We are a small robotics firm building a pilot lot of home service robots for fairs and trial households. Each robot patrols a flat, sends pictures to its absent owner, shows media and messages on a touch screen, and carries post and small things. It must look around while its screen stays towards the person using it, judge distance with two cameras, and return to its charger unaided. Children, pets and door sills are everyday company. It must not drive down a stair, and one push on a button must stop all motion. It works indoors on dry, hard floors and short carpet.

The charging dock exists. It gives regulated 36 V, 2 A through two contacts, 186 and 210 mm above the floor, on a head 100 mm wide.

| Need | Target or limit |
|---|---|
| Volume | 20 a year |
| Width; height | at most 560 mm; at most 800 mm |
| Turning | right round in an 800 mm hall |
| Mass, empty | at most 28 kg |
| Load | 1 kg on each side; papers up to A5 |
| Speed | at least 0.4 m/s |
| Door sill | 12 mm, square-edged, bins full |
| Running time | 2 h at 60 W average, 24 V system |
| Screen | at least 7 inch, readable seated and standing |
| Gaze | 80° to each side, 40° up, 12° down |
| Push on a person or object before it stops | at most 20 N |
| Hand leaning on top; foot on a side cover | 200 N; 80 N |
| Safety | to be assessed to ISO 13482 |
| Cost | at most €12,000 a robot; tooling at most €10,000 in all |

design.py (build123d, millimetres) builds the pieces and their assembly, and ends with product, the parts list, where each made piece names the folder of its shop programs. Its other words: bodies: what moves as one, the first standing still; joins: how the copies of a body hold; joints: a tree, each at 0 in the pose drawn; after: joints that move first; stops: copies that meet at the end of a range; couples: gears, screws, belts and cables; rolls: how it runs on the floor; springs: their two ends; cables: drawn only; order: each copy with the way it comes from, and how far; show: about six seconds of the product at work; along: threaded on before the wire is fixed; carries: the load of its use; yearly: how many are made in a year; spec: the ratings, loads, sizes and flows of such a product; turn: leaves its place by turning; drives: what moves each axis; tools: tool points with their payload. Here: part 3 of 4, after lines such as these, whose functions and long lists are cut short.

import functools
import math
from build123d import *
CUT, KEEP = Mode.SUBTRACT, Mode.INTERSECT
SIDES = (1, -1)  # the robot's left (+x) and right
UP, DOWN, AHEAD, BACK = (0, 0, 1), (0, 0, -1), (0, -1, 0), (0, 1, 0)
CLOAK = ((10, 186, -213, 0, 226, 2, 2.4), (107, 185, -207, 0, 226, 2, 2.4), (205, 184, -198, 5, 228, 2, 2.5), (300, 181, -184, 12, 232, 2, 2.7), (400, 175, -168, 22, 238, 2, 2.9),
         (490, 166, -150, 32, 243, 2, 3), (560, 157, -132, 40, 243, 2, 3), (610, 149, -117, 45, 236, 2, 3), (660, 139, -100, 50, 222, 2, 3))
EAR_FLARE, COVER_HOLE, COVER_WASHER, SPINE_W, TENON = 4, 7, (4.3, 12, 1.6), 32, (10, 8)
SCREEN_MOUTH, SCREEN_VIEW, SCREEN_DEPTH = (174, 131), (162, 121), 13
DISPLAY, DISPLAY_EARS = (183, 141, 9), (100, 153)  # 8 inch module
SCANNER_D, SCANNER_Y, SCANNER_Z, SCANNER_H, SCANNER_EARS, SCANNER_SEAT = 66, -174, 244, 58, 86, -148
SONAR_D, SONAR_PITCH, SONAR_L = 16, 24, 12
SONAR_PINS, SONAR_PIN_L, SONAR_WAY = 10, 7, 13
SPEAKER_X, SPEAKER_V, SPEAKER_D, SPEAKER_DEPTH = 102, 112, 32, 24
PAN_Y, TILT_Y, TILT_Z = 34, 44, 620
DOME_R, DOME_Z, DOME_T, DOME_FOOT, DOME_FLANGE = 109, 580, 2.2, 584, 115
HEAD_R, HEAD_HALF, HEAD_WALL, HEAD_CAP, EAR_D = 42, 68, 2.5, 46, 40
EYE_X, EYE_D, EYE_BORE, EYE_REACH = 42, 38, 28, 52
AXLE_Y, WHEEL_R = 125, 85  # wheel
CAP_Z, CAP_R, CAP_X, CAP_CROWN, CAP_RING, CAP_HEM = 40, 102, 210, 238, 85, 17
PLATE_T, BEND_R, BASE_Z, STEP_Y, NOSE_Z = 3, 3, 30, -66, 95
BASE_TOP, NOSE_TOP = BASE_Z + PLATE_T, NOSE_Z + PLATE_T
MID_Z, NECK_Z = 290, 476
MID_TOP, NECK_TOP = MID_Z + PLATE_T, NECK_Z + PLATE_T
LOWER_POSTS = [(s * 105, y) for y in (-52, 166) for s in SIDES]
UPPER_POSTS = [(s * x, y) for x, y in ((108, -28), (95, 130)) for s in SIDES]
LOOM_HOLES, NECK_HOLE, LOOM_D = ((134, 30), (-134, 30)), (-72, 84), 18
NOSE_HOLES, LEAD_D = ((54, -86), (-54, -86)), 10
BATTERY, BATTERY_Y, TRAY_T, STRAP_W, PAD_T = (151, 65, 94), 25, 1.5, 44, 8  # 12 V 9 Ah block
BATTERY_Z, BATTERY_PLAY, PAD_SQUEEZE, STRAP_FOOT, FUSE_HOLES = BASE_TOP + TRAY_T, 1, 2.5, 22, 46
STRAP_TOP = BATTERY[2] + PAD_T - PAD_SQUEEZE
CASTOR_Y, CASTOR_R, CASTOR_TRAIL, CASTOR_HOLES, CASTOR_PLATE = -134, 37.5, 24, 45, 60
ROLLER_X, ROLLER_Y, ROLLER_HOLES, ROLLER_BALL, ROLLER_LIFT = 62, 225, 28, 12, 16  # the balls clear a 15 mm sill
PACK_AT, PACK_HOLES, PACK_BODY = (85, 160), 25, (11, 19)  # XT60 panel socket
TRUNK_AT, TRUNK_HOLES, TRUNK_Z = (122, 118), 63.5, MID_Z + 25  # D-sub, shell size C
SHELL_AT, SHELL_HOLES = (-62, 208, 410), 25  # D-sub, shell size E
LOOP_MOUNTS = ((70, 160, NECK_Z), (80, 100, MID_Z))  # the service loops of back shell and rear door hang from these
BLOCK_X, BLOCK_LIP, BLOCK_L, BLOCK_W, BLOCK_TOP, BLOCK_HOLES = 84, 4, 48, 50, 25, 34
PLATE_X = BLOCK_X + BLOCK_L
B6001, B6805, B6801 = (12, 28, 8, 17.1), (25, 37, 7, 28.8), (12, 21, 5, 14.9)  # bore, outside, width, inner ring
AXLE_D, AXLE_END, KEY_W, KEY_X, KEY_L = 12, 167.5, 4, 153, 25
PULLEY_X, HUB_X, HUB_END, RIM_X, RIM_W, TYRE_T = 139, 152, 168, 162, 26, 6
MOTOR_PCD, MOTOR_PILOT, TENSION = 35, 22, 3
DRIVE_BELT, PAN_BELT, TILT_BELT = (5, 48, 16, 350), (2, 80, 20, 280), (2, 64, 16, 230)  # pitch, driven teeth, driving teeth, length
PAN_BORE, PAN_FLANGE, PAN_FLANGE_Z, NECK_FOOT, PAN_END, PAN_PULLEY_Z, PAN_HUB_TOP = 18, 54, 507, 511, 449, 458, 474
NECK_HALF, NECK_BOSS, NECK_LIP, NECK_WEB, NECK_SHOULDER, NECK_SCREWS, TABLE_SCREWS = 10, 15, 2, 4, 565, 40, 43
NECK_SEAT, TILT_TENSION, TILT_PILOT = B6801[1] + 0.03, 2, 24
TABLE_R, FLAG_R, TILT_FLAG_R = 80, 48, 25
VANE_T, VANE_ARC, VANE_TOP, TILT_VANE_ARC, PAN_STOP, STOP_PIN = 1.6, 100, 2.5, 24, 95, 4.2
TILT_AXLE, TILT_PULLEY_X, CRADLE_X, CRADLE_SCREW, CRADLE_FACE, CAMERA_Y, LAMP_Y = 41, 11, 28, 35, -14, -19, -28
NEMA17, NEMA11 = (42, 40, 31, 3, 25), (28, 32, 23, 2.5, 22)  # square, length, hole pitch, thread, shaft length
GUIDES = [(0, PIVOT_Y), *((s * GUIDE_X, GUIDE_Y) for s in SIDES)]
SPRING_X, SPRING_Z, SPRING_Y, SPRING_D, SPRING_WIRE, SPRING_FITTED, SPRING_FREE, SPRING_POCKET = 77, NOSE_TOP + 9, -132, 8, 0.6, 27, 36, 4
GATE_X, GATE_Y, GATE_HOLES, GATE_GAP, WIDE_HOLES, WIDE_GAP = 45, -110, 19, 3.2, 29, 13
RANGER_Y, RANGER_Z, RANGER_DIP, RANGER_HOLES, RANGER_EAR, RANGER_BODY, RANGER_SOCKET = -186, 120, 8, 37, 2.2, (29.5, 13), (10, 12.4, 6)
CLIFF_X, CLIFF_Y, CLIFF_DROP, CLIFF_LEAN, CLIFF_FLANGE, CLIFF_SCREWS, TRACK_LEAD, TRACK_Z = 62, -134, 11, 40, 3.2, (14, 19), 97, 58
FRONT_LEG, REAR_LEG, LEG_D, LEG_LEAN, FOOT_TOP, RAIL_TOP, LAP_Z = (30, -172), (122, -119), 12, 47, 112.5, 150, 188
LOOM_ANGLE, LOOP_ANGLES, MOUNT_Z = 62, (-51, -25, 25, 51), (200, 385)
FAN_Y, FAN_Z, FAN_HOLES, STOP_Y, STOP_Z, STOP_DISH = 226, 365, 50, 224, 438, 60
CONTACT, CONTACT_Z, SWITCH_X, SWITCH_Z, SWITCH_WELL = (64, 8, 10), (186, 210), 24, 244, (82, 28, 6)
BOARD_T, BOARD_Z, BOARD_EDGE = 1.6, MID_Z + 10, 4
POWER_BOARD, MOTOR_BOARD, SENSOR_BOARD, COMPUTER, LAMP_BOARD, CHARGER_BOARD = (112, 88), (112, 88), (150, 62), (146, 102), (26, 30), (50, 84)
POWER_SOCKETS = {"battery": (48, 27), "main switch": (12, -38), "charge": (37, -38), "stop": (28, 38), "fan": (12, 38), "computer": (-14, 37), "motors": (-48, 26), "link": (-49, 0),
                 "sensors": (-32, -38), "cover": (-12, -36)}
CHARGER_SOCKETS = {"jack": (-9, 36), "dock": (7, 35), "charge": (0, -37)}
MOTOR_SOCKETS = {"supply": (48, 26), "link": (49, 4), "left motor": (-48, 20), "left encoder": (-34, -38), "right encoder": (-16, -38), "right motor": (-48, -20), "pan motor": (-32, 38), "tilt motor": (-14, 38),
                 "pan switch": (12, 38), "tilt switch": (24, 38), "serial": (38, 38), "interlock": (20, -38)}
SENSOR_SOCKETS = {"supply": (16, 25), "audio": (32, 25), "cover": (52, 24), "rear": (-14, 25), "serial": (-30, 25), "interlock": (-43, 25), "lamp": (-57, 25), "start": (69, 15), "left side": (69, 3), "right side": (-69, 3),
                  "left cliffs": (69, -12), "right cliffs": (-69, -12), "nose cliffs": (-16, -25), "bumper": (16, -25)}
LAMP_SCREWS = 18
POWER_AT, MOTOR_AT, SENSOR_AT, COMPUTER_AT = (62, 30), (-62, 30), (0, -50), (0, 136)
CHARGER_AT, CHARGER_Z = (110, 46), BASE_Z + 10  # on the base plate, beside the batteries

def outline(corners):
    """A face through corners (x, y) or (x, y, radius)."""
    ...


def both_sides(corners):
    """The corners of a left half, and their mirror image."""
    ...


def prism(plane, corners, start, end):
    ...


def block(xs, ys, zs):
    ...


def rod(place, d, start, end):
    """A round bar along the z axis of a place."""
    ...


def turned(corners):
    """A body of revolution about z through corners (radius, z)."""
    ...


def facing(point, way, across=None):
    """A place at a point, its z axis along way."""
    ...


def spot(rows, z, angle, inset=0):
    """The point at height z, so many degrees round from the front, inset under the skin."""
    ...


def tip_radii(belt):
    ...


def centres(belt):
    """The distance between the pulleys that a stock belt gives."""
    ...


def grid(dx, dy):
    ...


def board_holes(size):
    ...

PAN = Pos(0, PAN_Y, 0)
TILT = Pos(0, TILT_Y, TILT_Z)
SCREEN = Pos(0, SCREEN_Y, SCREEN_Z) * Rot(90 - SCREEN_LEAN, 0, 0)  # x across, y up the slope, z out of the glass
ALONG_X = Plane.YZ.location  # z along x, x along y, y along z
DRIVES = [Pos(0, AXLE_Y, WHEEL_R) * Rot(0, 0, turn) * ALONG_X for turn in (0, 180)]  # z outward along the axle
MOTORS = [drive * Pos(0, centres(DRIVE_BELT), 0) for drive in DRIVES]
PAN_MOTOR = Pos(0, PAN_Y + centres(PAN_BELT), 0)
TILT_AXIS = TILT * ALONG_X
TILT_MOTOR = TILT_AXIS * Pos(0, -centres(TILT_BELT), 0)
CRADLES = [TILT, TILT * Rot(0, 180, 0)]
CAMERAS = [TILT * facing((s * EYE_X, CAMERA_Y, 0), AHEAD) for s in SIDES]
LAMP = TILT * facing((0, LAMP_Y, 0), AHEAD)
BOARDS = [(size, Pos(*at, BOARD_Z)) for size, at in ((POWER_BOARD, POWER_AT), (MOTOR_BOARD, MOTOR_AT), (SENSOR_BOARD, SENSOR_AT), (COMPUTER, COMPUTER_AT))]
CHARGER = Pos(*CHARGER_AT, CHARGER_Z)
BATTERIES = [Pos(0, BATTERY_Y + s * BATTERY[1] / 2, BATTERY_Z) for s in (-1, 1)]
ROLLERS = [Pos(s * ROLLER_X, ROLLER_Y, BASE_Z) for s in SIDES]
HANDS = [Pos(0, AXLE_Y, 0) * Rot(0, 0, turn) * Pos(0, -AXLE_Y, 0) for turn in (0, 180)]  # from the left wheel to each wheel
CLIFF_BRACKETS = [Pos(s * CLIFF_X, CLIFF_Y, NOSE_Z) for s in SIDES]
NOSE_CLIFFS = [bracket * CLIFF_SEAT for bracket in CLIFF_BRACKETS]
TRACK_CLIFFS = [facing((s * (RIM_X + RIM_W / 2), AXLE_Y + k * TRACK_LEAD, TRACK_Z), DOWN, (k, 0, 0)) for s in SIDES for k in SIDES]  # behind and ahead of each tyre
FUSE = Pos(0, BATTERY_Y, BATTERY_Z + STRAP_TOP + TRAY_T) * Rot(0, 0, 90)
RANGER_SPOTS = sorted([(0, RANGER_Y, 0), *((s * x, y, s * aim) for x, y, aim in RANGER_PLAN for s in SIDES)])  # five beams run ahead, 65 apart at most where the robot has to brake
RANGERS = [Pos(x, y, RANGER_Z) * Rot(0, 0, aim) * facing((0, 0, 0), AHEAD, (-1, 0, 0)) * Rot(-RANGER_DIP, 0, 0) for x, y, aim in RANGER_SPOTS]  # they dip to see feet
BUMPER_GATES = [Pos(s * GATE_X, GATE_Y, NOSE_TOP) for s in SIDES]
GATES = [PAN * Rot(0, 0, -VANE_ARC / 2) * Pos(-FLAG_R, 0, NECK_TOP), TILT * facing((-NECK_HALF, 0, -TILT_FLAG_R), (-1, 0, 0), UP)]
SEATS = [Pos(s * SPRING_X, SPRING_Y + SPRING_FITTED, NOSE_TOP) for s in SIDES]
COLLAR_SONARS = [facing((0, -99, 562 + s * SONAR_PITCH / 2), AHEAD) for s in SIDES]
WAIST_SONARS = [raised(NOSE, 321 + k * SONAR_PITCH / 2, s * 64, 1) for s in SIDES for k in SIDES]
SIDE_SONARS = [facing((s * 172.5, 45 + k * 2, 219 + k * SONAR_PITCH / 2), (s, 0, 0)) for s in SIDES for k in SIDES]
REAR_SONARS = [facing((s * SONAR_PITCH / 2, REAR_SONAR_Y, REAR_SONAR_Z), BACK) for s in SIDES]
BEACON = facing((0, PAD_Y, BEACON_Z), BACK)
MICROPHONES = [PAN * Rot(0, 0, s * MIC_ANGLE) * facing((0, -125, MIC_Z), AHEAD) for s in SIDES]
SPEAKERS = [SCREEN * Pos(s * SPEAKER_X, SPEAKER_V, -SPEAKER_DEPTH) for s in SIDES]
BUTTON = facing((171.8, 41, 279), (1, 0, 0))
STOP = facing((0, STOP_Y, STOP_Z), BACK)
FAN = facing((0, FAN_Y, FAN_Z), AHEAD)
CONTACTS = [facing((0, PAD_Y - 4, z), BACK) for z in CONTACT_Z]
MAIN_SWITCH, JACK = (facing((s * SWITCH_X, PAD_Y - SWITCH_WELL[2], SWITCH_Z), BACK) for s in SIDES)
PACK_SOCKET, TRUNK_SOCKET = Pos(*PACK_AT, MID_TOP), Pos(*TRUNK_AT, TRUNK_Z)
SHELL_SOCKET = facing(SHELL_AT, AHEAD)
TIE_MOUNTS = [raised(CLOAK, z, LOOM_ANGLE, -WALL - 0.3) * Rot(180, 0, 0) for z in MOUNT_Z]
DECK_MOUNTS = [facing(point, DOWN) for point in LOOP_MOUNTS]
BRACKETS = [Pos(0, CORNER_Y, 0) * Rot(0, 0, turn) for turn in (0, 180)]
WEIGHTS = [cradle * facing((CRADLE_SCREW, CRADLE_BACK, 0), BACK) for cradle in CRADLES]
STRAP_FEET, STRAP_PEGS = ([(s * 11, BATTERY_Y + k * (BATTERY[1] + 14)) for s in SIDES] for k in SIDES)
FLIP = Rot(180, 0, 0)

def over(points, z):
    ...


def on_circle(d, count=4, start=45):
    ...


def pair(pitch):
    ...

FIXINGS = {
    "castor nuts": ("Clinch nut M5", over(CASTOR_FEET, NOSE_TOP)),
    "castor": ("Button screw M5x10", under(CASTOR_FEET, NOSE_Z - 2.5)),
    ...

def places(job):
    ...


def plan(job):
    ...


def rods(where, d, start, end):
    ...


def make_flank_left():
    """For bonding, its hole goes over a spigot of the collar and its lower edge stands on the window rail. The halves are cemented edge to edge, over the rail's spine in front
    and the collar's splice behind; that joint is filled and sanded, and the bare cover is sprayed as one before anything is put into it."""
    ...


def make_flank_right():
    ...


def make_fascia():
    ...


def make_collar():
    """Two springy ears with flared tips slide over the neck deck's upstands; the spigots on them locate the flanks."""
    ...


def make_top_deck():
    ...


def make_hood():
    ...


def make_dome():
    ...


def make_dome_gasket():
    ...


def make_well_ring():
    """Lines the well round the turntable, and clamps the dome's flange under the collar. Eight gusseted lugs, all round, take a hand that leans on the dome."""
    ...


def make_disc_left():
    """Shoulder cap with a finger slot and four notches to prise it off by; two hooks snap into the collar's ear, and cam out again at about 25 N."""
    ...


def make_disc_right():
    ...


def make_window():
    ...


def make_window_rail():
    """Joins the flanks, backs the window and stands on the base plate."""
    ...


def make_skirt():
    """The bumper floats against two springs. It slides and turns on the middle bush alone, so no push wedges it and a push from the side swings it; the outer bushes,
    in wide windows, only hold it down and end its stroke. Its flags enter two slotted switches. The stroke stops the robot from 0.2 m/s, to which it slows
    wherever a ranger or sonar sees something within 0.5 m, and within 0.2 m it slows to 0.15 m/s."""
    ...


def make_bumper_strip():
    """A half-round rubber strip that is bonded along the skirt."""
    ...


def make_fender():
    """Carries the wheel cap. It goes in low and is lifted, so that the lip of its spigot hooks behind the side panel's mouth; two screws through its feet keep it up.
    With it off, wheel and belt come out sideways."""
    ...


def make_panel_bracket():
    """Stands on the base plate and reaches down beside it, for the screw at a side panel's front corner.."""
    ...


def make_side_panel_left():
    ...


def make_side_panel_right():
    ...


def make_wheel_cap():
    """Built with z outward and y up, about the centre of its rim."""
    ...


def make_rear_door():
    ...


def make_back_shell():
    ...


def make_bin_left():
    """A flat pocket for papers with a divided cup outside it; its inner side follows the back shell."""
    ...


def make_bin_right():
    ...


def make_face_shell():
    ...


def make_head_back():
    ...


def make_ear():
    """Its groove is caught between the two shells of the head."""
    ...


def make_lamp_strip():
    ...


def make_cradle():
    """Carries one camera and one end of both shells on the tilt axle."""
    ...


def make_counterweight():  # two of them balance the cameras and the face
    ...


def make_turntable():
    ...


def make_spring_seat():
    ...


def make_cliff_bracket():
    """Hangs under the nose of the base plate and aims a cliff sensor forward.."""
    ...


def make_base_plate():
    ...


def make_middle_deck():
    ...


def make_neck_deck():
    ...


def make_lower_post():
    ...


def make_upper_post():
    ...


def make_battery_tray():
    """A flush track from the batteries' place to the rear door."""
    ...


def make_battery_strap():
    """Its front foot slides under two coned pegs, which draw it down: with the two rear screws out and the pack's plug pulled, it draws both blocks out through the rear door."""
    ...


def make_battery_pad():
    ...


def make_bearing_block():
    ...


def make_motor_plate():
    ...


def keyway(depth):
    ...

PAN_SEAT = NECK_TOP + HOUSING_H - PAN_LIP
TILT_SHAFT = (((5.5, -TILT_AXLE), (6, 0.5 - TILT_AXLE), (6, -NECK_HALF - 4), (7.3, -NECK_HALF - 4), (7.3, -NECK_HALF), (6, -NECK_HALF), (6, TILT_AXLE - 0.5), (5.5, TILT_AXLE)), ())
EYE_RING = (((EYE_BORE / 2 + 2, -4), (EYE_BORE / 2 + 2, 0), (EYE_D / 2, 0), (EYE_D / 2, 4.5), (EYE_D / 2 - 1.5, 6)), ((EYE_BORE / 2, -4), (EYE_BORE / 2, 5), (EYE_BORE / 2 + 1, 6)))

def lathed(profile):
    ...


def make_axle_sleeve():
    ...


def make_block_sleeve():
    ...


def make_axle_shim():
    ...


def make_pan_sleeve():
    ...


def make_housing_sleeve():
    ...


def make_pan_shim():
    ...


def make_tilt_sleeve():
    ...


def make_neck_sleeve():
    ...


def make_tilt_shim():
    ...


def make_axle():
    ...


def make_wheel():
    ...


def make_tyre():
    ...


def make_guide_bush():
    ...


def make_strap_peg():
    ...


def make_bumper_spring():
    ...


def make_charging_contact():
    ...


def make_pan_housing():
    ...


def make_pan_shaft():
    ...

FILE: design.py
def make_pan_flag():
    """A vane that shades the home switch over one half of the range, so that the way home is known; its ends meet the two stop pins."""
    outer, inner, top = FLAG_R + VANE_T / 2, FLAG_R - VANE_T / 2, NECK_FOOT + VANE_TOP
    with BuildPart() as p:
        with BuildSketch(Plane.XZ.rotated((0, 0, 180 - VANE_ARC / 2))):
            add(outline(((17, NECK_FOOT), (inner - 4, NECK_FOOT), (inner, NECK_FOOT - 8), (inner, NECK_TOP + 5), (outer, NECK_TOP + 5), (outer, top), (17, top))))
        revolve(axis=Axis.Z, revolution_arc=VANE_ARC)
        add(rods([Pos(x, y - PAN_Y) for x, y in plan("pan flag")], 3.4, NECK_FOOT, top), mode=CUT)
    return p.part


def neck_outline():
    """Side view about the tilt axis: two legs astride the cable bore, shoulders for the turntable, the bearing boss."""
    pan, foot, shoulder = PAN_Y - TILT_Y, NECK_FOOT - TILT_Z, NECK_SHOULDER - TILT_Z
    return ((pan - 26, foot), (pan - 10, foot), (pan - 10, foot + 16, 7), (pan + 10, foot + 16, 7), (pan + 10, foot), (pan + 26, foot), (27, foot + 22, 10), (27, shoulder), (11, shoulder, 5.5), (11, -24, 20),
            (NECK_BOSS, -12, 10), (NECK_BOSS, NECK_BOSS, NECK_BOSS - 0.5), (-NECK_BOSS, NECK_BOSS, NECK_BOSS - 0.5), (-NECK_BOSS, -12, 10), (-11, -24, 20), (-11, shoulder, 5.5), (-27, shoulder), (-27, foot + 40, 10), (pan - 26, foot + 22, 10))


def neck_holes(job):
    return [TILT_AXIS.inverse() * place for place in places(job)]


def make_neck():
    """Built with z along the tilt axis and y up."""
    drop = -centres(TILT_BELT)
    with BuildPart() as p:
        with BuildSketch(Plane.XY.offset(-NECK_HALF)):
            add(outline(neck_outline()))
            Circle(B6801[1] / 2 - 1.5, mode=CUT)
            with Locations((0, drop)):  # NEMA 11 face
                Circle(TILT_PILOT / 2, mode=CUT)
                with Locations(grid(NEMA11[2], NEMA11[2])):  # slots to tension the belt
                    SlotOverall(3 + TILT_TENSION, 3, rotation=90, mode=CUT)
        extrude(amount=2 * NECK_HALF)
        with BuildSketch(Plane.XY.offset(-NECK_HALF)), Locations((0, drop)):
            RectangleRounded(NEMA11[0] + 2, NEMA11[0] + 2, 3.5)
        extrude(amount=2 * NECK_HALF - NECK_WEB, mode=CUT)
        add(Pos(0, 0, -NECK_HALF) * turned(((0, 0), (B6801[1] / 2 + 0.4, 0), (NECK_SEAT / 2, 0.4), (NECK_SEAT / 2, 2 * NECK_HALF - NECK_LIP), (0, 2 * NECK_HALF - NECK_LIP))), mode=CUT)  # two 6801 bearings, set in retaining compound
        add(rods(neck_holes("neck"), 4, -14, 0) + rods(neck_holes("turntable"), 3, -10, 0) + rods(neck_holes("tilt switch"), 3, -10, 0), mode=CUT)
    return p.part


def make_tilt_axle():
    with BuildPart() as p:
        add(lathed(TILT_SHAFT))
        add([rod(facing((0, 0, s * CRADLE_SCREW), (1, 0, 0)), 3, -7, 7) for s in SIDES], mode=CUT)  # M3
    return p.part


def make_eye_ring():
    with BuildPart() as p:
        add(lathed(EYE_RING))
    return p.part


# ======== Circuit boards

def board(size, holes=None, d=3.2):
    with BuildPart() as p:
        with BuildSketch():
            RectangleRounded(*size, 2)
            with Locations(holes or board_holes(size)):
                Circle(d / 2, mode=CUT)
        extrude(amount=BOARD_T)
    return p.part


def make_power_board():
    return board(POWER_BOARD)


def make_motor_board():
    return board(MOTOR_BOARD)


def make_sensor_board():
    return board(SENSOR_BOARD)


def make_charger_board():
    return board(CHARGER_BOARD)


def make_lamp_board():
    return board(LAMP_BOARD, pair(LAMP_SCREWS), 2.7)


# ======== Bought parts

def solid_of(parts, less=()):
    with BuildPart() as p:
        add(parts)
        if less:
            add(less, mode=CUT)
    return p.part


def slab(size, z0, z1, corner=0, at=(0, 0)):
    return prism(Plane.XY, [(at[0] + a * size[0] / 2, at[1] + b * size[1] / 2, corner) for a, b in ((1, 1), (-1, 1), (-1, -1), (1, -1))], z0, z1)


def round_bar(d, z0, z1, at=(0, 0)):
    return rod(Pos(*at), d, z0, z1)


def hexagon(across, z0, z1):
    return prism(Plane.XY, on_circle(across / math.cos(math.radians(30)), 6, 0), z0, z1)


STANDARDS = {"Button screw": "ISO7380", "Cap screw": "ISO4762", "Countersunk screw": "ISO10642", "Set screw": "ISO4026", "Tapping screw": "TAPPING", "Clinch nut": "CLINCH", "Insert": "INSERT", "Standoff": "STANDOFF", "Dowel": "ISO2338"}


@functools.cache
def fastener(name):
    kind, size = name.rsplit(" ", 1)
    d, length = (*map(float, size.lstrip("M").split("x")), 0)[:2]
    shank = ((0, -length), (0.38 * d, -length), (d / 2, 0.12 * d - length))
    if kind == "Button screw":
        return solid_of(turned((*shank, (d / 2, 0), (0.95 * d, 0), (0.95 * d, 0.08 * d), (0.7 * d, 0.42 * d, d), (0.39 * d, 0.55 * d), (0, 0.55 * d))), hexagon(0.62 * d, 0.2 * d, d))
    if kind == "Cap screw":
        head = {2.5: 4.5, 3: 5.5, 5: 8.5}[d] / 2
        return solid_of(turned((*shank, (d / 2, 0), (head, 0), (head, 0.9 * d), (head - 0.1 * d, d), (0, d))), hexagon(0.8 * d, 0.45 * d, d))
    if kind == "Countersunk screw":
        return solid_of(turned((*shank, (d / 2, -0.62 * d), (1.12 * d, 0), (0, 0))), hexagon(0.62 * d, -0.44 * d, 0))
    if kind == "Set screw":
        return solid_of(turned((*shank, (d / 2, 0), (0, 0))), hexagon(d / 2, -1.95, 0))
    if kind == "Tapping screw":
        return solid_of(turned(((0, -length), (0.1 * d, -length), (d / 2, 0.8 * d - length), (d / 2, 0), (0.95 * d, 0), (0.95 * d, 0.48 * d), (0.62 * d, 0.83 * d), (0, 0.83 * d))),
                        [slab((d, 0.2 * d), 0.4 * d, d), slab((0.2 * d, d), 0.4 * d, d)])
    if kind == "Clinch nut":
        return solid_of([round_bar({4: 7.9, 5: 8.7}[d], 0, 2), round_bar(d + 1.4, -0.9, 0)], round_bar(d, -1, 3))
    if kind == "Insert":
        return solid_of(round_bar(d + 1, -length, 0), round_bar(d, -length, 0))
    if kind == "Standoff":
        return solid_of(round_bar(4.2, 0, length), round_bar(d, 0, length))
    return solid_of(turned(((0, 0), (d / 2 - 0.4, 0), (d / 2, 0.4), (d / 2, length - 0.4), (d / 2 - 0.4, length), (0, length))))


def ring(bore, outside, z0, z1):
    return solid_of(round_bar(outside, z0, z1), round_bar(bore, z0, z1))


@functools.cache
def inner_ring(bearing):
    return ring(bearing[0], bearing[3], 0, bearing[2])


@functools.cache
def outer_ring(bearing):
    return ring(bearing[3] + 0.4, bearing[1], 0, bearing[2])


def pulley(belt, which, z0, z1, bore, flanges=0, hub=None, screw=None, key=False):
    """A stock toothed pulley. hub: diameter and end; screw: the job of its set screw, and the place of the pulley."""
    radius, teeth = tip_radii(belt)[which], belt[1 + which]
    with BuildPart() as p:
        with BuildSketch(Plane.XY.offset(z0)):
            Circle(radius)
            with PolarLocations(radius - 0.1 * belt[0], teeth, start_angle=180 / teeth):
                Circle(0.29 * belt[0], mode=CUT)
        extrude(amount=z1 - z0)
        if flanges:
            add([round_bar(2 * radius + flanges, z0, z0 + 1), round_bar(2 * radius + flanges, z1 - 1, z1)])
        if hub:
            add(round_bar(hub[0], z1, hub[1]))
        add(round_bar(bore, z0 - 1, z1 + 20), mode=CUT)
        if screw:
            add(rod(screw[1].inverse() * places(screw[0])[0], float(FIXINGS[screw[0]][0].split("M")[1][0]), -7, 3), mode=CUT)
        if key:
            add(block((-KEY_W / 2, KEY_W / 2), (0, AXLE_D / 2 + 1.8), (z0, z1)), mode=CUT)
    return p.part


def belt_loop(belt, z0, z1, way=1):
    large, small = tip_radii(belt)
    span = centres(belt) * way
    lean = math.asin((large - small) / abs(span))

    def hull(grow):
        with BuildSketch() as s:
            Circle(large + grow)
            with Locations((0, span)):
                Circle(small + grow)
            add(outline(both_sides([((r + grow) * math.cos(lean), y + way * (r + grow) * math.sin(lean)) for r, y in ((large, 0), (small, span))][::way])))
        return s.sketch

    with BuildPart() as p:
        with BuildSketch(Plane.XY.offset(z0)):
            add(hull(0.33 * belt[0]))
            add(hull(0.02), mode=CUT)
        extrude(amount=z1 - z0)
    return p.part


def make_gearmotor():
    """Planetary head, motor and encoder, from the mounting face inward."""
    body = turned(((4.05, 2), (MOTOR_PILOT / 2, 2), (MOTOR_PILOT / 2, 0), (21, 0), (21, -39), (20, -39), (20, -41), (21, -41), (21, -104, 2), (16, -104), (16, -122, 2), (0, -122), (0, -10.1), (4.05, -10.1)))
    return solid_of([body, block((-6, 6), (14, 25), (-103, -93)), block((-6, 6), (10, 20), (-119, -109))], rods(over(on_circle(MOTOR_PCD), 0), 4, -9, 0))


def motor_shaft(d, length, flat_way=(0, 1)):
    x, y = flat_way
    return solid_of(round_bar(d, -10, length), Pos(x * (d - 0.5), y * (d - 0.5)) * slab((d, d), 5, length))


def stepper(size):
    square, length, pitch, thread, _ = size
    cut = square / 2 - square / 10
    section = [(a * x, b * y) for a, b, swap in ((1, 1, 0), (-1, 1, 1), (-1, -1, 0), (1, -1, 1)) for x, y in ((square / 2, cut), (cut, square / 2))[::-1 if swap else 1]]
    return solid_of([prism(Plane.XY, section, -length, 0), round_bar(22, 0, 2), block((-7, 7), (-square / 2 - 5, 0), (-length, 6 - length))], [round_bar(5.1, -10.1, 3), *rods(over(grid(pitch, pitch), 0), thread, -4.5, 0)])

def make_castor_plate():
    return solid_of([slab((CASTOR_PLATE, CASTOR_PLATE), -2.5, 0, 5), round_bar(34, -7, -2.5)], [*rods(over(grid(CASTOR_HOLES, CASTOR_HOLES), 0), 5.5, -3, 0), round_bar(8.1, -7, -1)])


def make_castor_fork():
    hub = CASTOR_R - NOSE_Z
    cheek = ((-17, -8), (20, -8), (CASTOR_TRAIL + 8, hub - 7, 6), (CASTOR_TRAIL - 8, hub - 7, 6), (-17, -15))
    return solid_of([round_bar(8, -8, -1.05), round_bar(38, -12, -7.05), prism(Plane.YZ, cheek, 13.5, 15.5), prism(Plane.YZ, cheek, -15.5, -13.5), block((-15.5, 15.5), (-17, 20), (-11, -8)),
                     rod(Pos(0, CASTOR_TRAIL, hub) * ALONG_X, 6, -17, 17)])


def make_castor_wheel():
    return solid_of(turned(((3.05, -13.4), (8, -13.4), (8, -8), (28, -8), (28, -11), (CASTOR_R, -11, 7), (CASTOR_R, 11, 7), (28, 11), (28, 8), (8, 8), (8, 13.4), (3.05, 13.4))))


def make_anti_tip_roller():
    centre = ROLLER_LIFT - BASE_Z + ROLLER_BALL / 2
    return solid_of([slab((ROLLER_HOLES + 9, 20), -2.2, 0, 7), round_bar(ROLLER_BALL + 6, centre - 3, -2.2), Pos(0, 0, centre) * Solid.make_sphere(ROLLER_BALL / 2)], rods(over(pair(ROLLER_HOLES), 0), 3.4, -3, 0))


def make_pack_socket():
    return solid_of([slab((16, PACK_HOLES + 9), 0, 3, 4), slab(PACK_BODY, -8, 10, 1)], [slab((8.2, 15.7), -8, -1), *rods(over([(0, s * PACK_HOLES / 2) for s in SIDES], 0), 3.2, 0, 3)])


def make_pack_plug():
    return solid_of([slab((8, 15.5), -8, -1), slab((9, 17), -26, -8, 1)])


def d_socket(holes):
    """A D-sub socket with its hood, by the distance between its holes."""
    return solid_of([slab((12.5, holes + 6), 0, 1, 1), slab((8, holes - 11.5), 1, 7, 2), slab((15, holes - 9.5), -19, 0, 2)], rods(over([(0, s * holes / 2) for s in SIDES], 0), 3.2, 0, 1))


def d_plug(holes, neck):
    half = (holes - 7.5) / 2
    return solid_of([slab((10, holes - 9.5), 1, 7, 3), prism(Plane.YZ, both_sides(((half, 7), (half, 24), (neck / 2, 45))), -8, 8)], slab((8.1, holes - 11.4), 1, 7, 2))


def make_tie_mount():
    return solid_of([slab((13, 13), 0, 1.2, 1), slab((8, 8), 1.2, 4, 1)], block((-5, 5), (-2, 2), (1.2, 2.8)))


def make_battery():
    return solid_of([slab(BATTERY[:2], 0, BATTERY[2], 4), *(slab((8, 5), BATTERY[2], BATTERY[2] + 6, at=(62, s * 22)) for s in SIDES)])


def make_fuse_holder():
    return solid_of([slab((FUSE_HOLES + 10, 12), 0, 3.5, 4), slab((34, 16), 0, 15, 2), slab((19, 5), 15, 18, 1)], rods(over(pair(FUSE_HOLES), 0), 4.4, 0, 4))


def make_ranger():
    width, reach, depth = RANGER_SOCKET
    return solid_of([slab((44.5, 8), 0, RANGER_EAR, 3), slab(RANGER_BODY, 0, 7), slab((RANGER_BODY[0], 8.4), 7, 12), *rods(over(pair(19), 0), 7, 12, 13.5), block((-width / 2, width / 2), (-reach, 0), (0, depth))],
                    rods(over(pair(RANGER_HOLES), 0), 3.2, 0, 3))


def slotted_switch(gap, holes, base):
    return solid_of([slab((holes + 6, 6.4), 0, base, 2), *(slab((4.2, 6.4), base, 11, at=at) for at in pair(gap + 4.2))], rods(over(pair(holes), 0), 3.2, 0, base))


def make_sonar():
    return solid_of([round_bar(SONAR_D, -SONAR_L, 0), *rods(over(pair(SONAR_PINS), -SONAR_L), 1, -SONAR_PIN_L, 0)], turned(((0, -1), (4, -1), (6.6, -2.5), (6.6, 1), (0, 1))))


def make_speaker():
    return solid_of(turned(((0, -12), (9, -12), (9, -6), (SPEAKER_D / 2, -2.5), (SPEAKER_D / 2, 0), (14, 0), (5, -3), (0, -2))))


def make_display():
    back = -SCREEN_DEPTH - DISPLAY[2]
    ears = grid(*DISPLAY_EARS)
    return solid_of([slab(DISPLAY[:2], back, -SCREEN_DEPTH), *(slab((10, 14), back, back + 1.5, 3, (x, y - math.copysign(3, y))) for x, y in ears), slab((70, 40), back - 6, back)], rods(over(ears, back), 3.2, 0, 2))


def make_scanner():
    r, seat, middle = SCANNER_D / 2, SCANNER_SEAT - SCANNER_Y, SCANNER_H / 2
    drum = turned(((0, 0), (r - 1, 0), (r - 1, middle - 4), (r - 2.5, middle - 4), (r - 2.5, middle - 1), (r, middle), (r, middle + 12), (r - 2, SCANNER_H), (0, SCANNER_H)))
    return solid_of([drum, block((-24, 24), (0, seat + 22), (2, SCANNER_H - 2)), block((-48, 48), (seat, seat + 3), (middle - 7, middle + 7))], [rod(facing((x, seat, middle), BACK), 3.4, -1, 4) for x, _ in pair(SCANNER_EARS)])


def make_camera():
    lens = turned(((0, 12), (7, 12), (7, 19), (13.5, 22), (13.5, 30), (11.5, 30), (6, 27), (0, 28.5)))
    return solid_of([slab((32, 32), 0, BOARD_T, 2), slab((17, 17), BOARD_T, 12, 2), lens], rods(over(grid(28, 28), 0), 2.4, 0, 2))


def make_computer():
    sink = [slab((52, 52), BOARD_T, 6, at=(0, 12)), *(slab((2, 52), 6, 24, at=(x, 12)) for x in range(-25, 26, 5))]
    ports = [slab((14, 14), BOARD_T, 15, at=(x, -42)) for x in range(-54, 55, 18)]
    return solid_of([board(COMPUTER), *sink, *ports, slab((28, 66), BOARD_T, 8, at=(-48, 8)), slab((30, 50), BOARD_T, 7, at=(48, 10))])


def make_fan():
    blades = [Rot(0, 0, k * 360 / 7) * Pos(19, 0, 8) * Rot(35, 0, 0) * block((-8, 8), (-6, 6), (-0.5, 0.5)) for k in range(7)]
    frame = solid_of([slab((60, 60), 0, 3.5, 4), round_bar(60, 0, 15)], [round_bar(57, 0, 15), *rods(over(grid(FAN_HOLES, FAN_HOLES), 0), 3.4, 0, 4)])
    return solid_of([frame, round_bar(25, 0, 14), slab((59, 3), 0, 2), slab((3, 59), 0, 2), *blades])


def make_stop_button():
    return solid_of(turned(((0, -26), (7, -26), (7, -14), (8, -14), (8, 0), (11, 0), (11, 5), (6, 5), (6, 12), (15, 12), (15, 20, 5), (0, 22))))


def make_main_switch():
    return solid_of([slab((19, 12.7), -11, 0), slab((21, 15), 0, 2), slab((7.8, 4.8), -17, -11), prism(Plane.XZ, ((-8.3, 2), (8.3, 2), (8.3, 5.1), (-8.3, 3)), -5, 5)])


def make_charging_jack():
    return solid_of([round_bar(6.5, -13, -8), round_bar(8, -8, 0), round_bar(10, 0, 2)], ring(2, 5.6, -7, 2))


def make_start_button():
    return solid_of(turned(((0, -16), (5, -16), (5, 0), (7, 0), (7, 1.5), (5, 1.5), (5, 4.5, 2), (0, 4.5))))


def grommet(hole):
    return solid_of(turned(((hole / 2 - 1.2, -1.2), (hole / 2 + 1.2, -1.2), (hole / 2 + 1.2, 0), (hole / 2, 0), (hole / 2, PLATE_T), (hole / 2 + 1.2, PLATE_T), (hole / 2 + 1.2, PLATE_T + 1.2), (hole / 2 - 1.2, PLATE_T + 1.2))))


# ======== Assembly

def copies(where, piece):
    return [place * piece for place in where]


def along(where, *heights):
    return [place * Pos(0, 0, z) for place in where for z in heights]


def fitted(kind):
    return copies([place for part, where in FIXINGS.values() if part == kind for place in where], fastener(kind))


if __name__ == "__main__":
    wheel_bearings = along(DRIVES, BLOCK_X + BLOCK_LIP, PLATE_X - B6001[2])
    pan_bearings = along([PAN], NECK_TOP, PAN_SEAT - B6805[2])
    tilt_bearings = along([TILT_AXIS], NECK_HALF - NECK_LIP - B6801[2], -NECK_HALF)
    castor = Pos(0, CASTOR_Y, NOSE_Z)
    pan_motor, tilt_motor = PAN_MOTOR * Pos(0, 0, NECK_TOP) * FLIP, TILT_MOTOR * Pos(0, 0, NECK_HALF - NECK_WEB)
    pan_teeth, tilt_teeth = (PAN_PULLEY_Z, PAN_PULLEY_Z + 9), (TILT_PULLEY_X, TILT_PULLEY_X + 9)
    assembly = Compound(children=[
        make_base_plate(),  # Base plate-1
        make_middle_deck(),  # Middle deck-1
        make_neck_deck(),  # Neck deck-1
        *copies(over(LOWER_POSTS, BASE_TOP), make_lower_post()),  # Lower post
        *copies(over(UPPER_POSTS, MID_TOP), make_upper_post()),  # Upper post
        make_battery_tray(),  # Battery tray-1
        *copies(BATTERIES, make_battery()),  # Battery
        Pos(0, BATTERY_Y, BATTERY_Z + STRAP_TOP - PAD_T) * make_battery_pad(),  # Battery pad-1
        Pos(0, BATTERY_Y, BATTERY_Z) * make_battery_strap(),  # Battery strap-1
        *copies(over(STRAP_PEGS, BASE_TOP), make_strap_peg()),  # Strap peg
        PACK_SOCKET * make_pack_socket(),  # Pack socket-1
        PACK_SOCKET * make_pack_plug(),  # Pack plug-1
        TRUNK_SOCKET * d_socket(TRUNK_HOLES),  # Trunk socket-1
        TRUNK_SOCKET * d_plug(TRUNK_HOLES, 18),  # Trunk plug-1
        FUSE * make_fuse_holder(),  # Fuse holder-1
        castor * make_castor_plate(),  # Castor plate-1
        castor * make_castor_fork(),  # Castor fork-1
        Pos(0, CASTOR_Y + CASTOR_TRAIL, CASTOR_R) * ALONG_X * make_castor_wheel(),  # Castor wheel-1
        *copies(ROLLERS, make_anti_tip_roller()),  # Anti-tip roller
        *copies(over(NOSE_HOLES, NOSE_Z), grommet(LEAD_D)),  # Small grommet
        *copies([*over(LOOM_HOLES, MID_Z), Pos(*NECK_HOLE, NECK_Z)], grommet(LOOM_D)),  # Large grommet
        *copies(DRIVES, make_bearing_block()),  # Bearing block
        *copies(wheel_bearings, outer_ring(B6001)),  # Wheel bearing outer
        *copies(wheel_bearings, inner_ring(B6001)),  # Wheel bearing inner
        *copies(along(DRIVES, BLOCK_X + BLOCK_LIP + B6001[2]), make_block_sleeve()),  # Block sleeve
        *copies(along(DRIVES, BLOCK_X + BLOCK_LIP + B6001[2]), make_axle_sleeve()),  # Axle sleeve
        *copies(along(DRIVES, PLATE_X), make_axle_shim()),  # Axle shim
        *copies(DRIVES, make_motor_plate()),  # Motor plate
        *copies(DRIVES, make_axle()),  # Axle
        *copies(DRIVES, solid_of(Solid.extrude(keyway(2.5), (0, KEY_W, 0)))),  # Key
        *copies(along(MOTORS, PLATE_X), make_gearmotor()),  # Gearmotor
        *copies(along(MOTORS, PLATE_X), motor_shaft(8, 26)),  # Gearmotor shaft
        *copies(MOTORS, pulley(DRIVE_BELT, 1, PULLEY_X, HUB_X, 8, 4, (20, HUB_X + 6), ("drive pulleys", MOTORS[0]))),  # Motor pulley
        *copies(DRIVES, pulley(DRIVE_BELT, 0, PULLEY_X, HUB_X, AXLE_D + 0.02, key=True)),  # Wheel pulley
        *copies(DRIVES, belt_loop(DRIVE_BELT, PULLEY_X + 2, HUB_X - 2)),  # Drive belt
        *copies(DRIVES, make_wheel()),  # Wheel
        *copies(DRIVES, make_tyre()),  # Tyre
        *copies(DRIVES, ring(5.3, 15, HUB_END, HUB_END + 1.2)),  # Wheel washer
        make_skirt(),  # Skirt-1
        make_bumper_strip(),  # Bumper strip-1
        *copies(over(GUIDES, NOSE_TOP), make_guide_bush()),  # Guide bush
        *copies(SEATS, make_spring_seat()),  # Spring seat
        *copies([facing((s * SPRING_X, SPRING_Y, SPRING_Z), BACK) for s in SIDES], make_bumper_spring()),  # Bumper spring
        *copies(BUMPER_GATES, slotted_switch(WIDE_GAP, WIDE_HOLES, 3.2)),  # Bumper switch
        *copies(GATES, slotted_switch(GATE_GAP, GATE_HOLES, 3)),  # Slotted switch
        *copies(RANGERS, make_ranger()),  # Infrared ranger
        *copies(NOSE_CLIFFS + TRACK_CLIFFS, make_ranger()),  # Cliff sensor
        *copies(CLIFF_BRACKETS, make_cliff_bracket()),  # Cliff bracket
        CHARGER * make_charger_board(),  # Charger board-1
        BOARDS[0][1] * make_power_board(),  # Power board-1
        BOARDS[1][1] * make_motor_board(),  # Motor board-1
        BOARDS[2][1] * make_sensor_board(),  # Sensor board-1
        BOARDS[3][1] * make_computer(),  # Computer-1
        PAN * Pos(0, 0, NECK_TOP) * make_pan_housing(),  # Pan housing-1
        *copies(pan_bearings, outer_ring(B6805)),  # Pan bearing outer
        *copies(pan_bearings, inner_ring(B6805)),  # Pan bearing inner
        PAN * Pos(0, 0, NECK_TOP + B6805[2]) * make_housing_sleeve(),  # Housing sleeve-1
        PAN * Pos(0, 0, NECK_TOP + B6805[2]) * make_pan_sleeve(),  # Pan sleeve-1
        PAN * Pos(0, 0, PAN_HUB_TOP) * make_pan_shim(),  # Pan shim-1
        PAN * make_pan_shaft(),  # Pan shaft-1
        PAN * make_pan_flag(),  # Pan flag-1
        PAN * pulley(PAN_BELT, 0, *pan_teeth, 25.02, 0, (36, PAN_HUB_TOP), ("pan pulley", PAN)),  # Pan pulley-1
        PAN * solid_of(ring(25, 38, PAN_PULLEY_Z - 7, PAN_PULLEY_Z), [Rot(0, 0, a) * block((17, 20), (-2.5, 2.5), (0, 600)) for a in range(0, 360, 90)]),  # Pan locknut-1
        pan_motor * stepper(NEMA17),  # Pan motor-1
        pan_motor * motor_shaft(5, NEMA17[4], (0, -1)),  # Pan motor shaft-1
        PAN_MOTOR * pulley(PAN_BELT, 1, *pan_teeth, 5, 4, (16, PAN_HUB_TOP), ("pan motor pulley", PAN_MOTOR)),  # Pan motor pulley-1
        PAN * belt_loop(PAN_BELT, pan_teeth[0] + 1.5, pan_teeth[1] - 1.5),  # Pan belt-1
        TILT_AXIS * make_neck(),  # Neck-1
        make_turntable(),  # Turntable-1
        *copies(tilt_bearings, outer_ring(B6801)),  # Tilt bearing outer
        *copies(tilt_bearings, inner_ring(B6801)),  # Tilt bearing inner
        TILT_AXIS * Pos(0, 0, B6801[2] - NECK_HALF) * make_neck_sleeve(),  # Neck sleeve-1
        TILT_AXIS * Pos(0, 0, B6801[2] - NECK_HALF) * make_tilt_sleeve(),  # Tilt sleeve-1
        TILT_AXIS * Pos(0, 0, NECK_HALF - NECK_LIP) * make_tilt_shim(),  # Tilt shim-1
        TILT_AXIS * make_tilt_axle(),  # Tilt axle-1
        TILT_AXIS * pulley(TILT_BELT, 0, *tilt_teeth, 12.02, 0, (22, TILT_PULLEY_X + 16), ("tilt pulley", TILT_AXIS)),  # Tilt pulley-1
        tilt_motor * stepper(NEMA11),  # Tilt motor-1
        tilt_motor * motor_shaft(5, NEMA11[4], (1, 0)),  # Tilt motor shaft-1
        TILT_MOTOR * pulley(TILT_BELT, 1, *tilt_teeth, 5, 4, (14, TILT_PULLEY_X + 16), ("tilt motor pulley", TILT_MOTOR)),  # Tilt motor pulley-1
        TILT_AXIS * belt_loop(TILT_BELT, tilt_teeth[0] + 1.5, tilt_teeth[1] - 1.5, -1),  # Tilt belt-1
        *copies(CRADLES, make_cradle()),  # Cradle
        *copies(WEIGHTS, make_counterweight()),  # Counterweight
        *copies(CAMERAS, make_camera()),  # Camera
        TILT * make_face_shell(),  # Face shell-1
        TILT * make_head_back(),  # Head back-1
        *copies([TILT * facing((s * EYE_X, 6 - EYE_REACH, 0), AHEAD) for s in SIDES], make_eye_ring()),  # Eye ring
        *copies([TILT * facing((s * HEAD_HALF, 0, 0), (s, 0, 0)) for s in SIDES], make_ear()),  # Ear
        TILT * make_lamp_strip(),  # Lamp strip-1
        LAMP * make_lamp_board(),  # Lamp board-1
        make_side_panel_left(),  # Side panel left-1
        make_side_panel_right(),  # Side panel right-1
        *copies(BRACKETS, make_panel_bracket()),  # Panel bracket
        *copies(HANDS, make_fender()),  # Fender
        *copies([Pos(0, 0, CAP_Z - WHEEL_R) * drive for drive in DRIVES], make_wheel_cap()),  # Wheel cap
        BUTTON * make_start_button(),  # Start button-1
        BUTTON * solid_of(hexagon(13, -6.5, -4), round_bar(10, -7, 0)),  # Start nut-1
        make_rear_door(),  # Rear door-1
        *copies(CONTACTS, make_charging_contact()),  # Charging contact
        BEACON * solid_of(round_bar(6, -6, 0)),  # Beacon receiver-1
        MAIN_SWITCH * make_main_switch(),  # Main switch-1
        JACK * make_charging_jack(),  # Charging jack-1
        JACK * solid_of(hexagon(11, -4.5, -2), round_bar(8, -5, 0)),  # Jack nut-1
        make_back_shell(),  # Back shell-1
        make_bin_left(),  # Bin left-1
        make_bin_right(),  # Bin right-1
        FAN * make_fan(),  # Fan-1
        STOP * make_stop_button(),  # Stop button-1
        STOP * solid_of(hexagon(19, -7, -3), round_bar(16, -8, 0)),  # Stop nut-1
        SHELL_SOCKET * d_socket(SHELL_HOLES),  # Shell socket-1
        SHELL_SOCKET * d_plug(SHELL_HOLES, 11),  # Shell plug-1
        make_flank_left(),  # Flank left-1
        make_flank_right(),  # Flank right-1
        make_fascia(),  # Fascia-1
        make_collar(),  # Collar-1
        make_top_deck(),  # Top deck-1
        make_hood(),  # Hood-1
        PAN * make_dome(),  # Dome-1
        PAN * Pos(0, 0, DOME_FOOT - 3) * make_dome_gasket(),  # Dome gasket-1
        make_well_ring(),  # Well ring-1
        make_disc_left(),  # Shoulder disc left-1
        make_disc_right(),  # Shoulder disc right-1
        make_window(),  # Window-1
        make_window_rail(),  # Window rail-1
        *copies(places("rail") + places("shoulders"), ring(*COVER_WASHER[:2], -COVER_WASHER[2], 0)),  # Cover washer
        *copies(TIE_MOUNTS + DECK_MOUNTS, make_tie_mount()),  # Tie mount
        SCREEN * make_display(),  # Display-1
        Pos(0, SCANNER_Y, SCANNER_Z) * make_scanner(),  # Scanner-1
        *copies(COLLAR_SONARS + WAIST_SONARS + SIDE_SONARS + REAR_SONARS, make_sonar()),  # Sonar
        *copies(SPEAKERS, make_speaker()),  # Speaker
        *copies(MICROPHONES, solid_of(round_bar(6, -5, 0))),  # Microphone
        *fitted("Clinch nut M5"),  # Clinch nut M5
        *fitted("Button screw M5x10"),  # Button screw M5x10
        *fitted("Clinch nut M4"),  # Clinch nut M4
        *fitted("Button screw M4x8"),  # Button screw M4x8
        *fitted("Button screw M4x10"),  # Button screw M4x10
        *fitted("Button screw M3x5"),  # Button screw M3x5
        *fitted("Button screw M3x6"),  # Button screw M3x6
        *fitted("Tapping screw 2.9x13"),  # Tapping screw 2.9x13
        *fitted("Dowel 4x10"),  # Dowel 4x10
        *fitted("Button screw M5x12"),  # Button screw M5x12
        *fitted("Set screw M4x5"),  # Set screw M4x5
        *fitted("Cap screw M5x12"),  # Cap screw M5x12
        *fitted("Standoff M3x10"),  # Standoff M3x10
        *fitted("Set screw M3x5"),  # Set screw M3x5
        *fitted("Countersunk screw M4x12"),  # Countersunk screw M4x12
        *fitted("Cap screw M2.5x8"),  # Cap screw M2.5x8
        *fitted("Button screw M3x8"),  # Button screw M3x8
        *fitted("Cap screw M3x40"),  # Cap screw M3x40
        *fitted("Standoff M3x16"),  # Standoff M3x16
        *fitted("Standoff M3x25"),  # Standoff M3x25
        *fitted("Tapping screw 2.2x6.5"),  # Tapping screw 2.2x6.5
        *fitted("Tapping screw 2.9x9.5"),  # Tapping screw 2.9x9.5
        *fitted("Insert M4x8"),  # Insert M4x8
        *fitted("Tapping screw 4.2x19"),  # Tapping screw 4.2x19
        *fitted("Button screw M4x16"),  # Button screw M4x16
        *fitted("Tapping screw 2.9x16"),  # Tapping screw 2.9x16
    ])


# ======== Cables. Each is a run of corners, rounded to over three diameters; a body's name hands the corners after it to that body.

RED, BLUE, GREY = "#b3261e plastic", "#1f3f9e plastic", "grey rubber"
SOCKET_Z = BOARD_Z + BOARD_T


def cable(d, *run, finish="black rubber"):
    body, corners, through = "frame", [], []
    for item in run:
        if isinstance(item, str):
            body = item
        else:
            corners.append((body, Vector(item)))
    for k, (body, corner) in enumerate(corners):
        ways = [(b[1] - a[1]).normalized() for a, b in zip(corners[max(k - 1, 0):k + 1], corners[max(k - 1, 0) + 1:k + 2])]
        reach = 3.3 * d * math.tan(math.radians(ways[0].get_angle(ways[-1])) / 2)
        for way, side in list(zip(ways, (-1, 1)))[:1 + (reach > 0.2)]:
            through.append([body, [round(v, 2) for v in corner + way * side * reach], [round(v, 3) for v in way]])
    return {"d": d, "finish": finish, "through": through}


def twin(*run):
    """A red and a black wire side by side."""
    return [cable(1.2, *(item if isinstance(item, str) else Vector(item) + Vector(s, s, s) * 0.45 for item in run), finish=colour) for s, colour in zip(SIDES, (RED, "black rubber"))]


def socket(at, sockets, top=SOCKET_Z):
    """The start of a run: a socket of a board, shifted along its pins, and the corner above it."""
    def start(name, rise=34, x=0, y=0):
        return [(at[0] + sockets[name][0] + x, at[1] + sockets[name][1] + y, top + z) for z in (0, rise)]
    return start


power, motors, sensors = socket(POWER_AT, POWER_SOCKETS), socket(MOTOR_AT, MOTOR_SOCKETS), socket(SENSOR_AT, SENSOR_SOCKETS)
charger = socket(CHARGER_AT, CHARGER_SOCKETS, CHARGER_Z + BOARD_T)


def port(x, rise, y=0):
    """The end of a run, in a port of the computer."""
    return [(x, COMPUTER_AT[1] - 42 + y, z) for z in (SOCKET_Z + rise, BOARD_Z + 15)]


def lane(centre, angle, *heights, radius=5.5):
    """An upright run through a grommet or bore, so many degrees round from +x."""
    return [(centre[0] + radius * math.cos(math.radians(angle)), centre[1] + radius * math.sin(math.radians(angle)), z) for z in heights]


def behind(place, depth, run=14, x=0):
    """The end of a run, straight into the back of a unit."""
    return [(place * Pos(x, 0, -z)).position for z in (depth + run, depth)]


def post_of(k, side, rise):
    """The end of a run, down onto a battery's terminal."""
    return [(BATTERIES[k] * Pos(62, side * 22, BATTERY[2] + 6 + z)).position for z in (rise, 0)]


def in_head(*points):
    return [(TILT * Pos(*point)).position for point in points]


def down_front(name, x, low):
    """From a front socket of the sensor board, over the edge of the deck and down."""
    start = sensors(name, 22, x)
    return [*start, (start[0][0], -96, SOCKET_Z + 22), (start[0][0], -96, low)]


def up_the_neck(angle, low, top):
    """Up the bore of the pan shaft, where the run twists, to the arch of the neck."""
    return [*lane((0, PAN_Y), angle, low, 435, radius=5), "pan", *lane((0, PAN_Y), angle, 502, top, radius=5)]


def door_loop(low, x, end):
    """The end of a run, through a hanging loop, so that the rear door can be set aside with its leads on."""
    sag = min(end.Z - 30, 176)
    return [(x, 162, low), (x, 162, sag), (x, 190, sag), (x, 190, end.Z), end]


def to_door(start, angle, low, x, end):
    """From a board of the middle deck down the left grommet to the rear door."""
    return [*start, *lane(LEFT_LOOM, angle, start[-1][2], low), *door_loop(low, x, end)]


def past_mount(k, side):
    """Through the tie of a mount under a deck, beside other leads."""
    x, y, z = LOOP_MOUNTS[k]
    return [(x + side, y + way, z - 6) for way in (-14, 14)]


def shell_loop(name, side):
    """From the power board over a tie mount and through a hanging loop to the back shell's plug. The shell is drawn 300 mm back before the loop is taut, and is plugged in the open."""
    (x, y, _), end = LOOP_MOUNTS[0], (SHELL_SOCKET * Pos(2 * side, 0, 45)).position
    sag = 345 - 2 * side
    return [*power(name, 120), *past_mount(0, 2 * side), (x + 2 * side, y + 14, sag), (end.X, end.Y - 20, sag), (end.X, end.Y - 20, end.Z), end]


def within(place, *points):
    return [(place * Pos(*point)).position for point in points]


def from_ranger(place, run):
    """The start of a run, out of the socket of a ranger or cliff sensor."""
    return within(place, *((0, -RANGER_SOCKET[1] - y, RANGER_SOCKET[2] / 2) for y in (0, run)))


def from_trunk(y, out, rise):
    """The start of a run, out of the side of the trunk's socket and up."""
    return [*within(TRUNK_SOCKET, (-7.5, y, -11), (-7.5 - out, y, -11)), (TRUNK_AT[0] - 7.5 - out, TRUNK_AT[1] + y, SOCKET_Z + rise)]


def round_rail(k):
    """From a ranger along the rail's tie eyes, and up the left flank."""
    x, y, _ = RANGER_SPOTS[k]
    angle, z, inset = round(math.degrees(math.atan2(x / CLOAK[1][1], y / CLOAK[1][2]))), RAIL_TOP + 4 - 2 * k, 14
    start = from_ranger(RANGERS[k], z - RANGER_Z - RANGER_SOCKET[1])
    return [*start, *(spot(CLOAK, z, a, inset) for a in range(angle + 13, LOOM_ANGLE - 10, 13)), *[spot(CLOAK, z, LOOM_ANGLE, inset)] * (angle < LOOM_ANGLE), spot(CLOAK, MOUNT_Z[0], LOOM_ANGLE, 9), HUB]


LEFT_LOOM, RIGHT_LOOM = LOOM_HOLES
HIGH = SOCKET_Z + 34
HUB = spot(CLOAK, MOUNT_Z[1], LOOM_ANGLE, 14)  # where the cover's leads enter their common sleeve
TO_HUB = [(112, -88, MOUNT_Z[1]), HUB]

SUPPLY_CABLES = [
    *(cable(3, *post_of(k, s, 11.5)[::-1], (74 - 2 * s, 96, BATTERY_Z + BATTERY[2] + 17.5), (PACK_AT[0], PACK_AT[1] + 3.6 * s, BATTERY_Z + BATTERY[2] + 17.5), *within(PACK_SOCKET, (0, 3.6 * s, -26)), finish=colour)
      for k, s, colour in ((0, -1, RED), (1, 1, "black rubber"))),
    *(cable(3, *within(PACK_SOCKET, (0, 3.6 * s, 10)), (PACK_AT[0], PACK_AT[1] + 3.6 * s, HIGH + 2 * s), (72, 140, HIGH + 2 * s), (72, 100, HIGH + 2 * s), *power("battery", 34 + 2 * s, y=2 * s)[::-1], finish=colour)
      for s, colour in ((-1, RED), (1, "black rubber"))),
    *(cable(3, *post_of(k, s, 11)[::-1], (8, *tuple(post_of(k, s, 11)[0])[1:]), finish=BLUE) for k, s in enumerate(SIDES)),  # the series link, through the fuse
    *twin(*to_door(power("main switch", 46), 90, 262, SWITCH_X, behind(MAIN_SWITCH, 17)[1])),
    cable(3, *charger("jack", 200), *past_mount(1, -3), *door_loop(250, -SWITCH_X, behind(JACK, 13)[1])),
    *(cable(2, *charger("dock", 200, 2.5 * s), *past_mount(1, 2 + s), *door_loop(240 + 2 * s, 22 * s, behind(contact, 5.6, x=22 * s)[1]), finish=colour)
      for s, contact, colour in ((1, CONTACTS[0], "black rubber"), (-1, CONTACTS[1], RED))),
    cable(4, *power("charge", 30), *lane(LEFT_LOOM, 165, SOCKET_Z + 30, 200, radius=5), *charger("charge", 100)[::-1], finish=RED),
    cable(4, *power("motors", 30), *motors("supply", 30)[::-1], finish=RED),
    cable(3, *power("link", 26), *motors("link", 26)[::-1], finish=GREY),
    cable(3, *power("sensors", 24), *sensors("supply", 24)[::-1]),
    cable(3, *power("computer"), *port(54, 34)),
    cable(2.4, *shell_loop("fan", -1)),
    cable(3, *shell_loop("stop", 1)),
    cable(2.4, *within(SHELL_SOCKET, (7.5, -3, -9), (18, -3, -9)), (-44, FAN_Y - 9, FAN_Z - 7), (-29, FAN_Y - 9, FAN_Z - 7)),
    cable(3, *within(SHELL_SOCKET, (7.5, 3, -9), (22, 3, -9)), (-40, STOP_Y - 48, STOP_Z), *behind(STOP, 26, 22)),
    cable(3, *from_trunk(-15, 12, 60), *power("cover", 60)[::-1]),
]
DRIVE_CABLES = [
    *(cable(d, *motors(name, rise), *lane(RIGHT_LOOM, angle, SOCKET_Z + rise, low, radius=4.8), *((MOTORS[k] * Pos(0, y, PLATE_X - back)).position for y in (low - MOTORS[k].position.Z, top)), finish=colour)
      for name, k, d, angle, rise, low, back, top, colour in (("left motor", 0, 4, 120, 38, 246, 98, 25, RED), ("right motor", 1, 4, 280, 38, 222, 98, 25, RED),
                                                              ("left encoder", 0, 3, 55, 26, 254, 114, 20, GREY), ("right encoder", 1, 3, 180, 52, 230, 114, 20, GREY))),
    cable(3, *motors("pan motor", 60), *lane(NECK_HOLE, 90, 420, NECK_TOP + 37, radius=4), (-40, 172, NECK_TOP + 37), *((0, PAN_MOTOR.position.Y + y, NECK_TOP + 37) for y in (50, 26))),
    cable(2, *motors("pan switch", 60), *lane(NECK_HOLE, 200, 420, NECK_TOP + 16, radius=4), *within(GATES[0], (-21, 0, 16), (-21, 0, 1.8), (-12.5, 0, 1.8)), finish=GREY),
    cable(2.4, *motors("tilt motor", 50), *up_the_neck(260, 400, 518), (-23, PAN_Y + 5, 518), (-23, PAN_Y + 5, 527.6)),
    cable(2, *motors("tilt switch", 50), *up_the_neck(75, 418, 523), (-12.5, 38.8, 523), (-12.5, 62, 523), (-12.5, 62, 570), (-12, 52, 584), (-11.8, TILT_Y + 3.2, 586), finish=GREY),
]
HEAD_CABLES = [
    cable(2.4, *port(-18, 60, -3)[::-1], *up_the_neck(-10, 394, 523), (-19.5, 33.1, 523), (-19.5, 62, 521), (-19.5, 62, 566), (-19.5, 56.5, 582), (-19.5, 58, 592),
          "tilt", *in_head((-22, 24, 12), (-47, 20, 12), (-47, CAMERA_Y, 12))),
    cable(2.4, *port(-18, 66, 3)[::-1], *up_the_neck(140, 406, 519), (22.5, 37.2, 519), (22.5, 62, 519), (22.5, 62, 566), (22.5, 56.5, 582), (22.5, 58, 592),
          "tilt", *in_head((24, 24, 12), (47, 20, 12), (47, CAMERA_Y, 12))),
    *twin(*sensors("lamp", 60), *up_the_neck(30, 412, 525), (-16, 36.5, 525), (-16, 62, 525), (-16, 62, 566), (-16, 56.5, 582), (-16, 58, 592),
          "tilt", *in_head((-16, 22, 18), (-16, -14, 18), (-14, -20.5, 0), (0, -20.5, 0), (0, LAMP_Y - 0.2, 0))),
]
SIGNAL_CABLES = [
    cable(2, *motors("interlock", 22), *sensors("interlock", 22)[::-1], finish=GREY),
    cable(2.4, *motors("serial", 30), *port(-36, 30), finish=GREY),
    cable(2.4, *sensors("serial", 42), *port(-54, 42), finish=GREY),
    cable(2.4, *sensors("audio", 40), (62, -6, SOCKET_Z + 40), *port(36, 40, -3), finish=GREY),
    cable(4, *from_trunk(-10, 15, 70), *port(18, 70)),
    cable(3, *from_trunk(-5.5, 12, 50), *port(0, 50), finish=GREY),
    cable(2.4, *from_trunk(-2, 12, 78), *port(36, 78, 3), finish=GREY),
    *twin(*sensors("start", 24), (90, -4, SOCKET_Z + 24), (146, 8, SOCKET_Z + 24), *lane(LEFT_LOOM, 0, SOCKET_Z + 24, 279), behind(BUTTON, 16)[1]),
]
SENSOR_CABLES = [
    cable(6, *from_trunk(-21, 22, 56), *sensors("cover", 56)[::-1], finish=GREY),
    *(cable(2, *sensors(f"{side} side", 46 + 2 * k, y=2 * k), (s * 88, -6, SOCKET_Z + 46 + 2 * k), *lane(LOOM_HOLES[n], angle, SOCKET_Z + 46 + 2 * k, SIDE_SONARS[k < 0].position.Z), *behind(SIDE_SONARS[2 * n + (k < 0)], SONAR_L, 11), finish=GREY)
      for n, (s, side, angles) in enumerate(((1, "left", (270, 225)), (-1, "right", (225, 340)))) for k, angle in zip(SIDES, angles)),
    *(cable(2, *down_front("nose cliffs", 3 * s, 170), *((s * NOSE_HOLES[0][0], NOSE_HOLES[0][1], NOSE_Z + z) for z in (40, -30)), *from_ranger(place, 14)[::-1], finish=GREY) for s, place in zip(SIDES, NOSE_CLIFFS)),
    *(cable(2, *down_front("bumper", 3 * s, 180), *((s * GATE_X, GATE_Y + y, NOSE_TOP + z) for y, z in ((17, 40), (17, 1.8), (3.2, 1.8))), finish=GREY) for s in SIDES),
    *(cable(2, *sensors(f"{side} cliffs", 36 + 2 * k, y=3 * k), (s * 90, -4, SOCKET_Z + 36 + 2 * k), *lane(LOOM_HOLES[n], angle, SOCKET_Z + 36 + 2 * k, 214), *((s * x, y, z) for x, y, z in way),
            *from_ranger(TRACK_CLIFFS[2 * n + (k < 0)], 7)[::-1], finish=GREY)
      for n, (s, side, angles) in enumerate(((1, "left", (45, 315)), (-1, "right", (90, 15))))
      for k, angle, way in zip(SIDES, angles, (((126, 178, 214), (126, 195, 110), (146, 241.4, TRACK_Z - 3)), ((140, 8.6, TRACK_Z - 3),)))),
    *(cable(2, *to_door(sensors("rear", 28 + 3 * k, 4 * k), 20 + 10 * k, 226 + 3 * k, x, behind(place, depth)[1]), finish=GREY)
      for k, x, place, depth in ((1, 12, REAR_SONARS[0], SONAR_L), (-1, -12, REAR_SONARS[1], SONAR_L), (0, 0, BEACON, 6))),
]
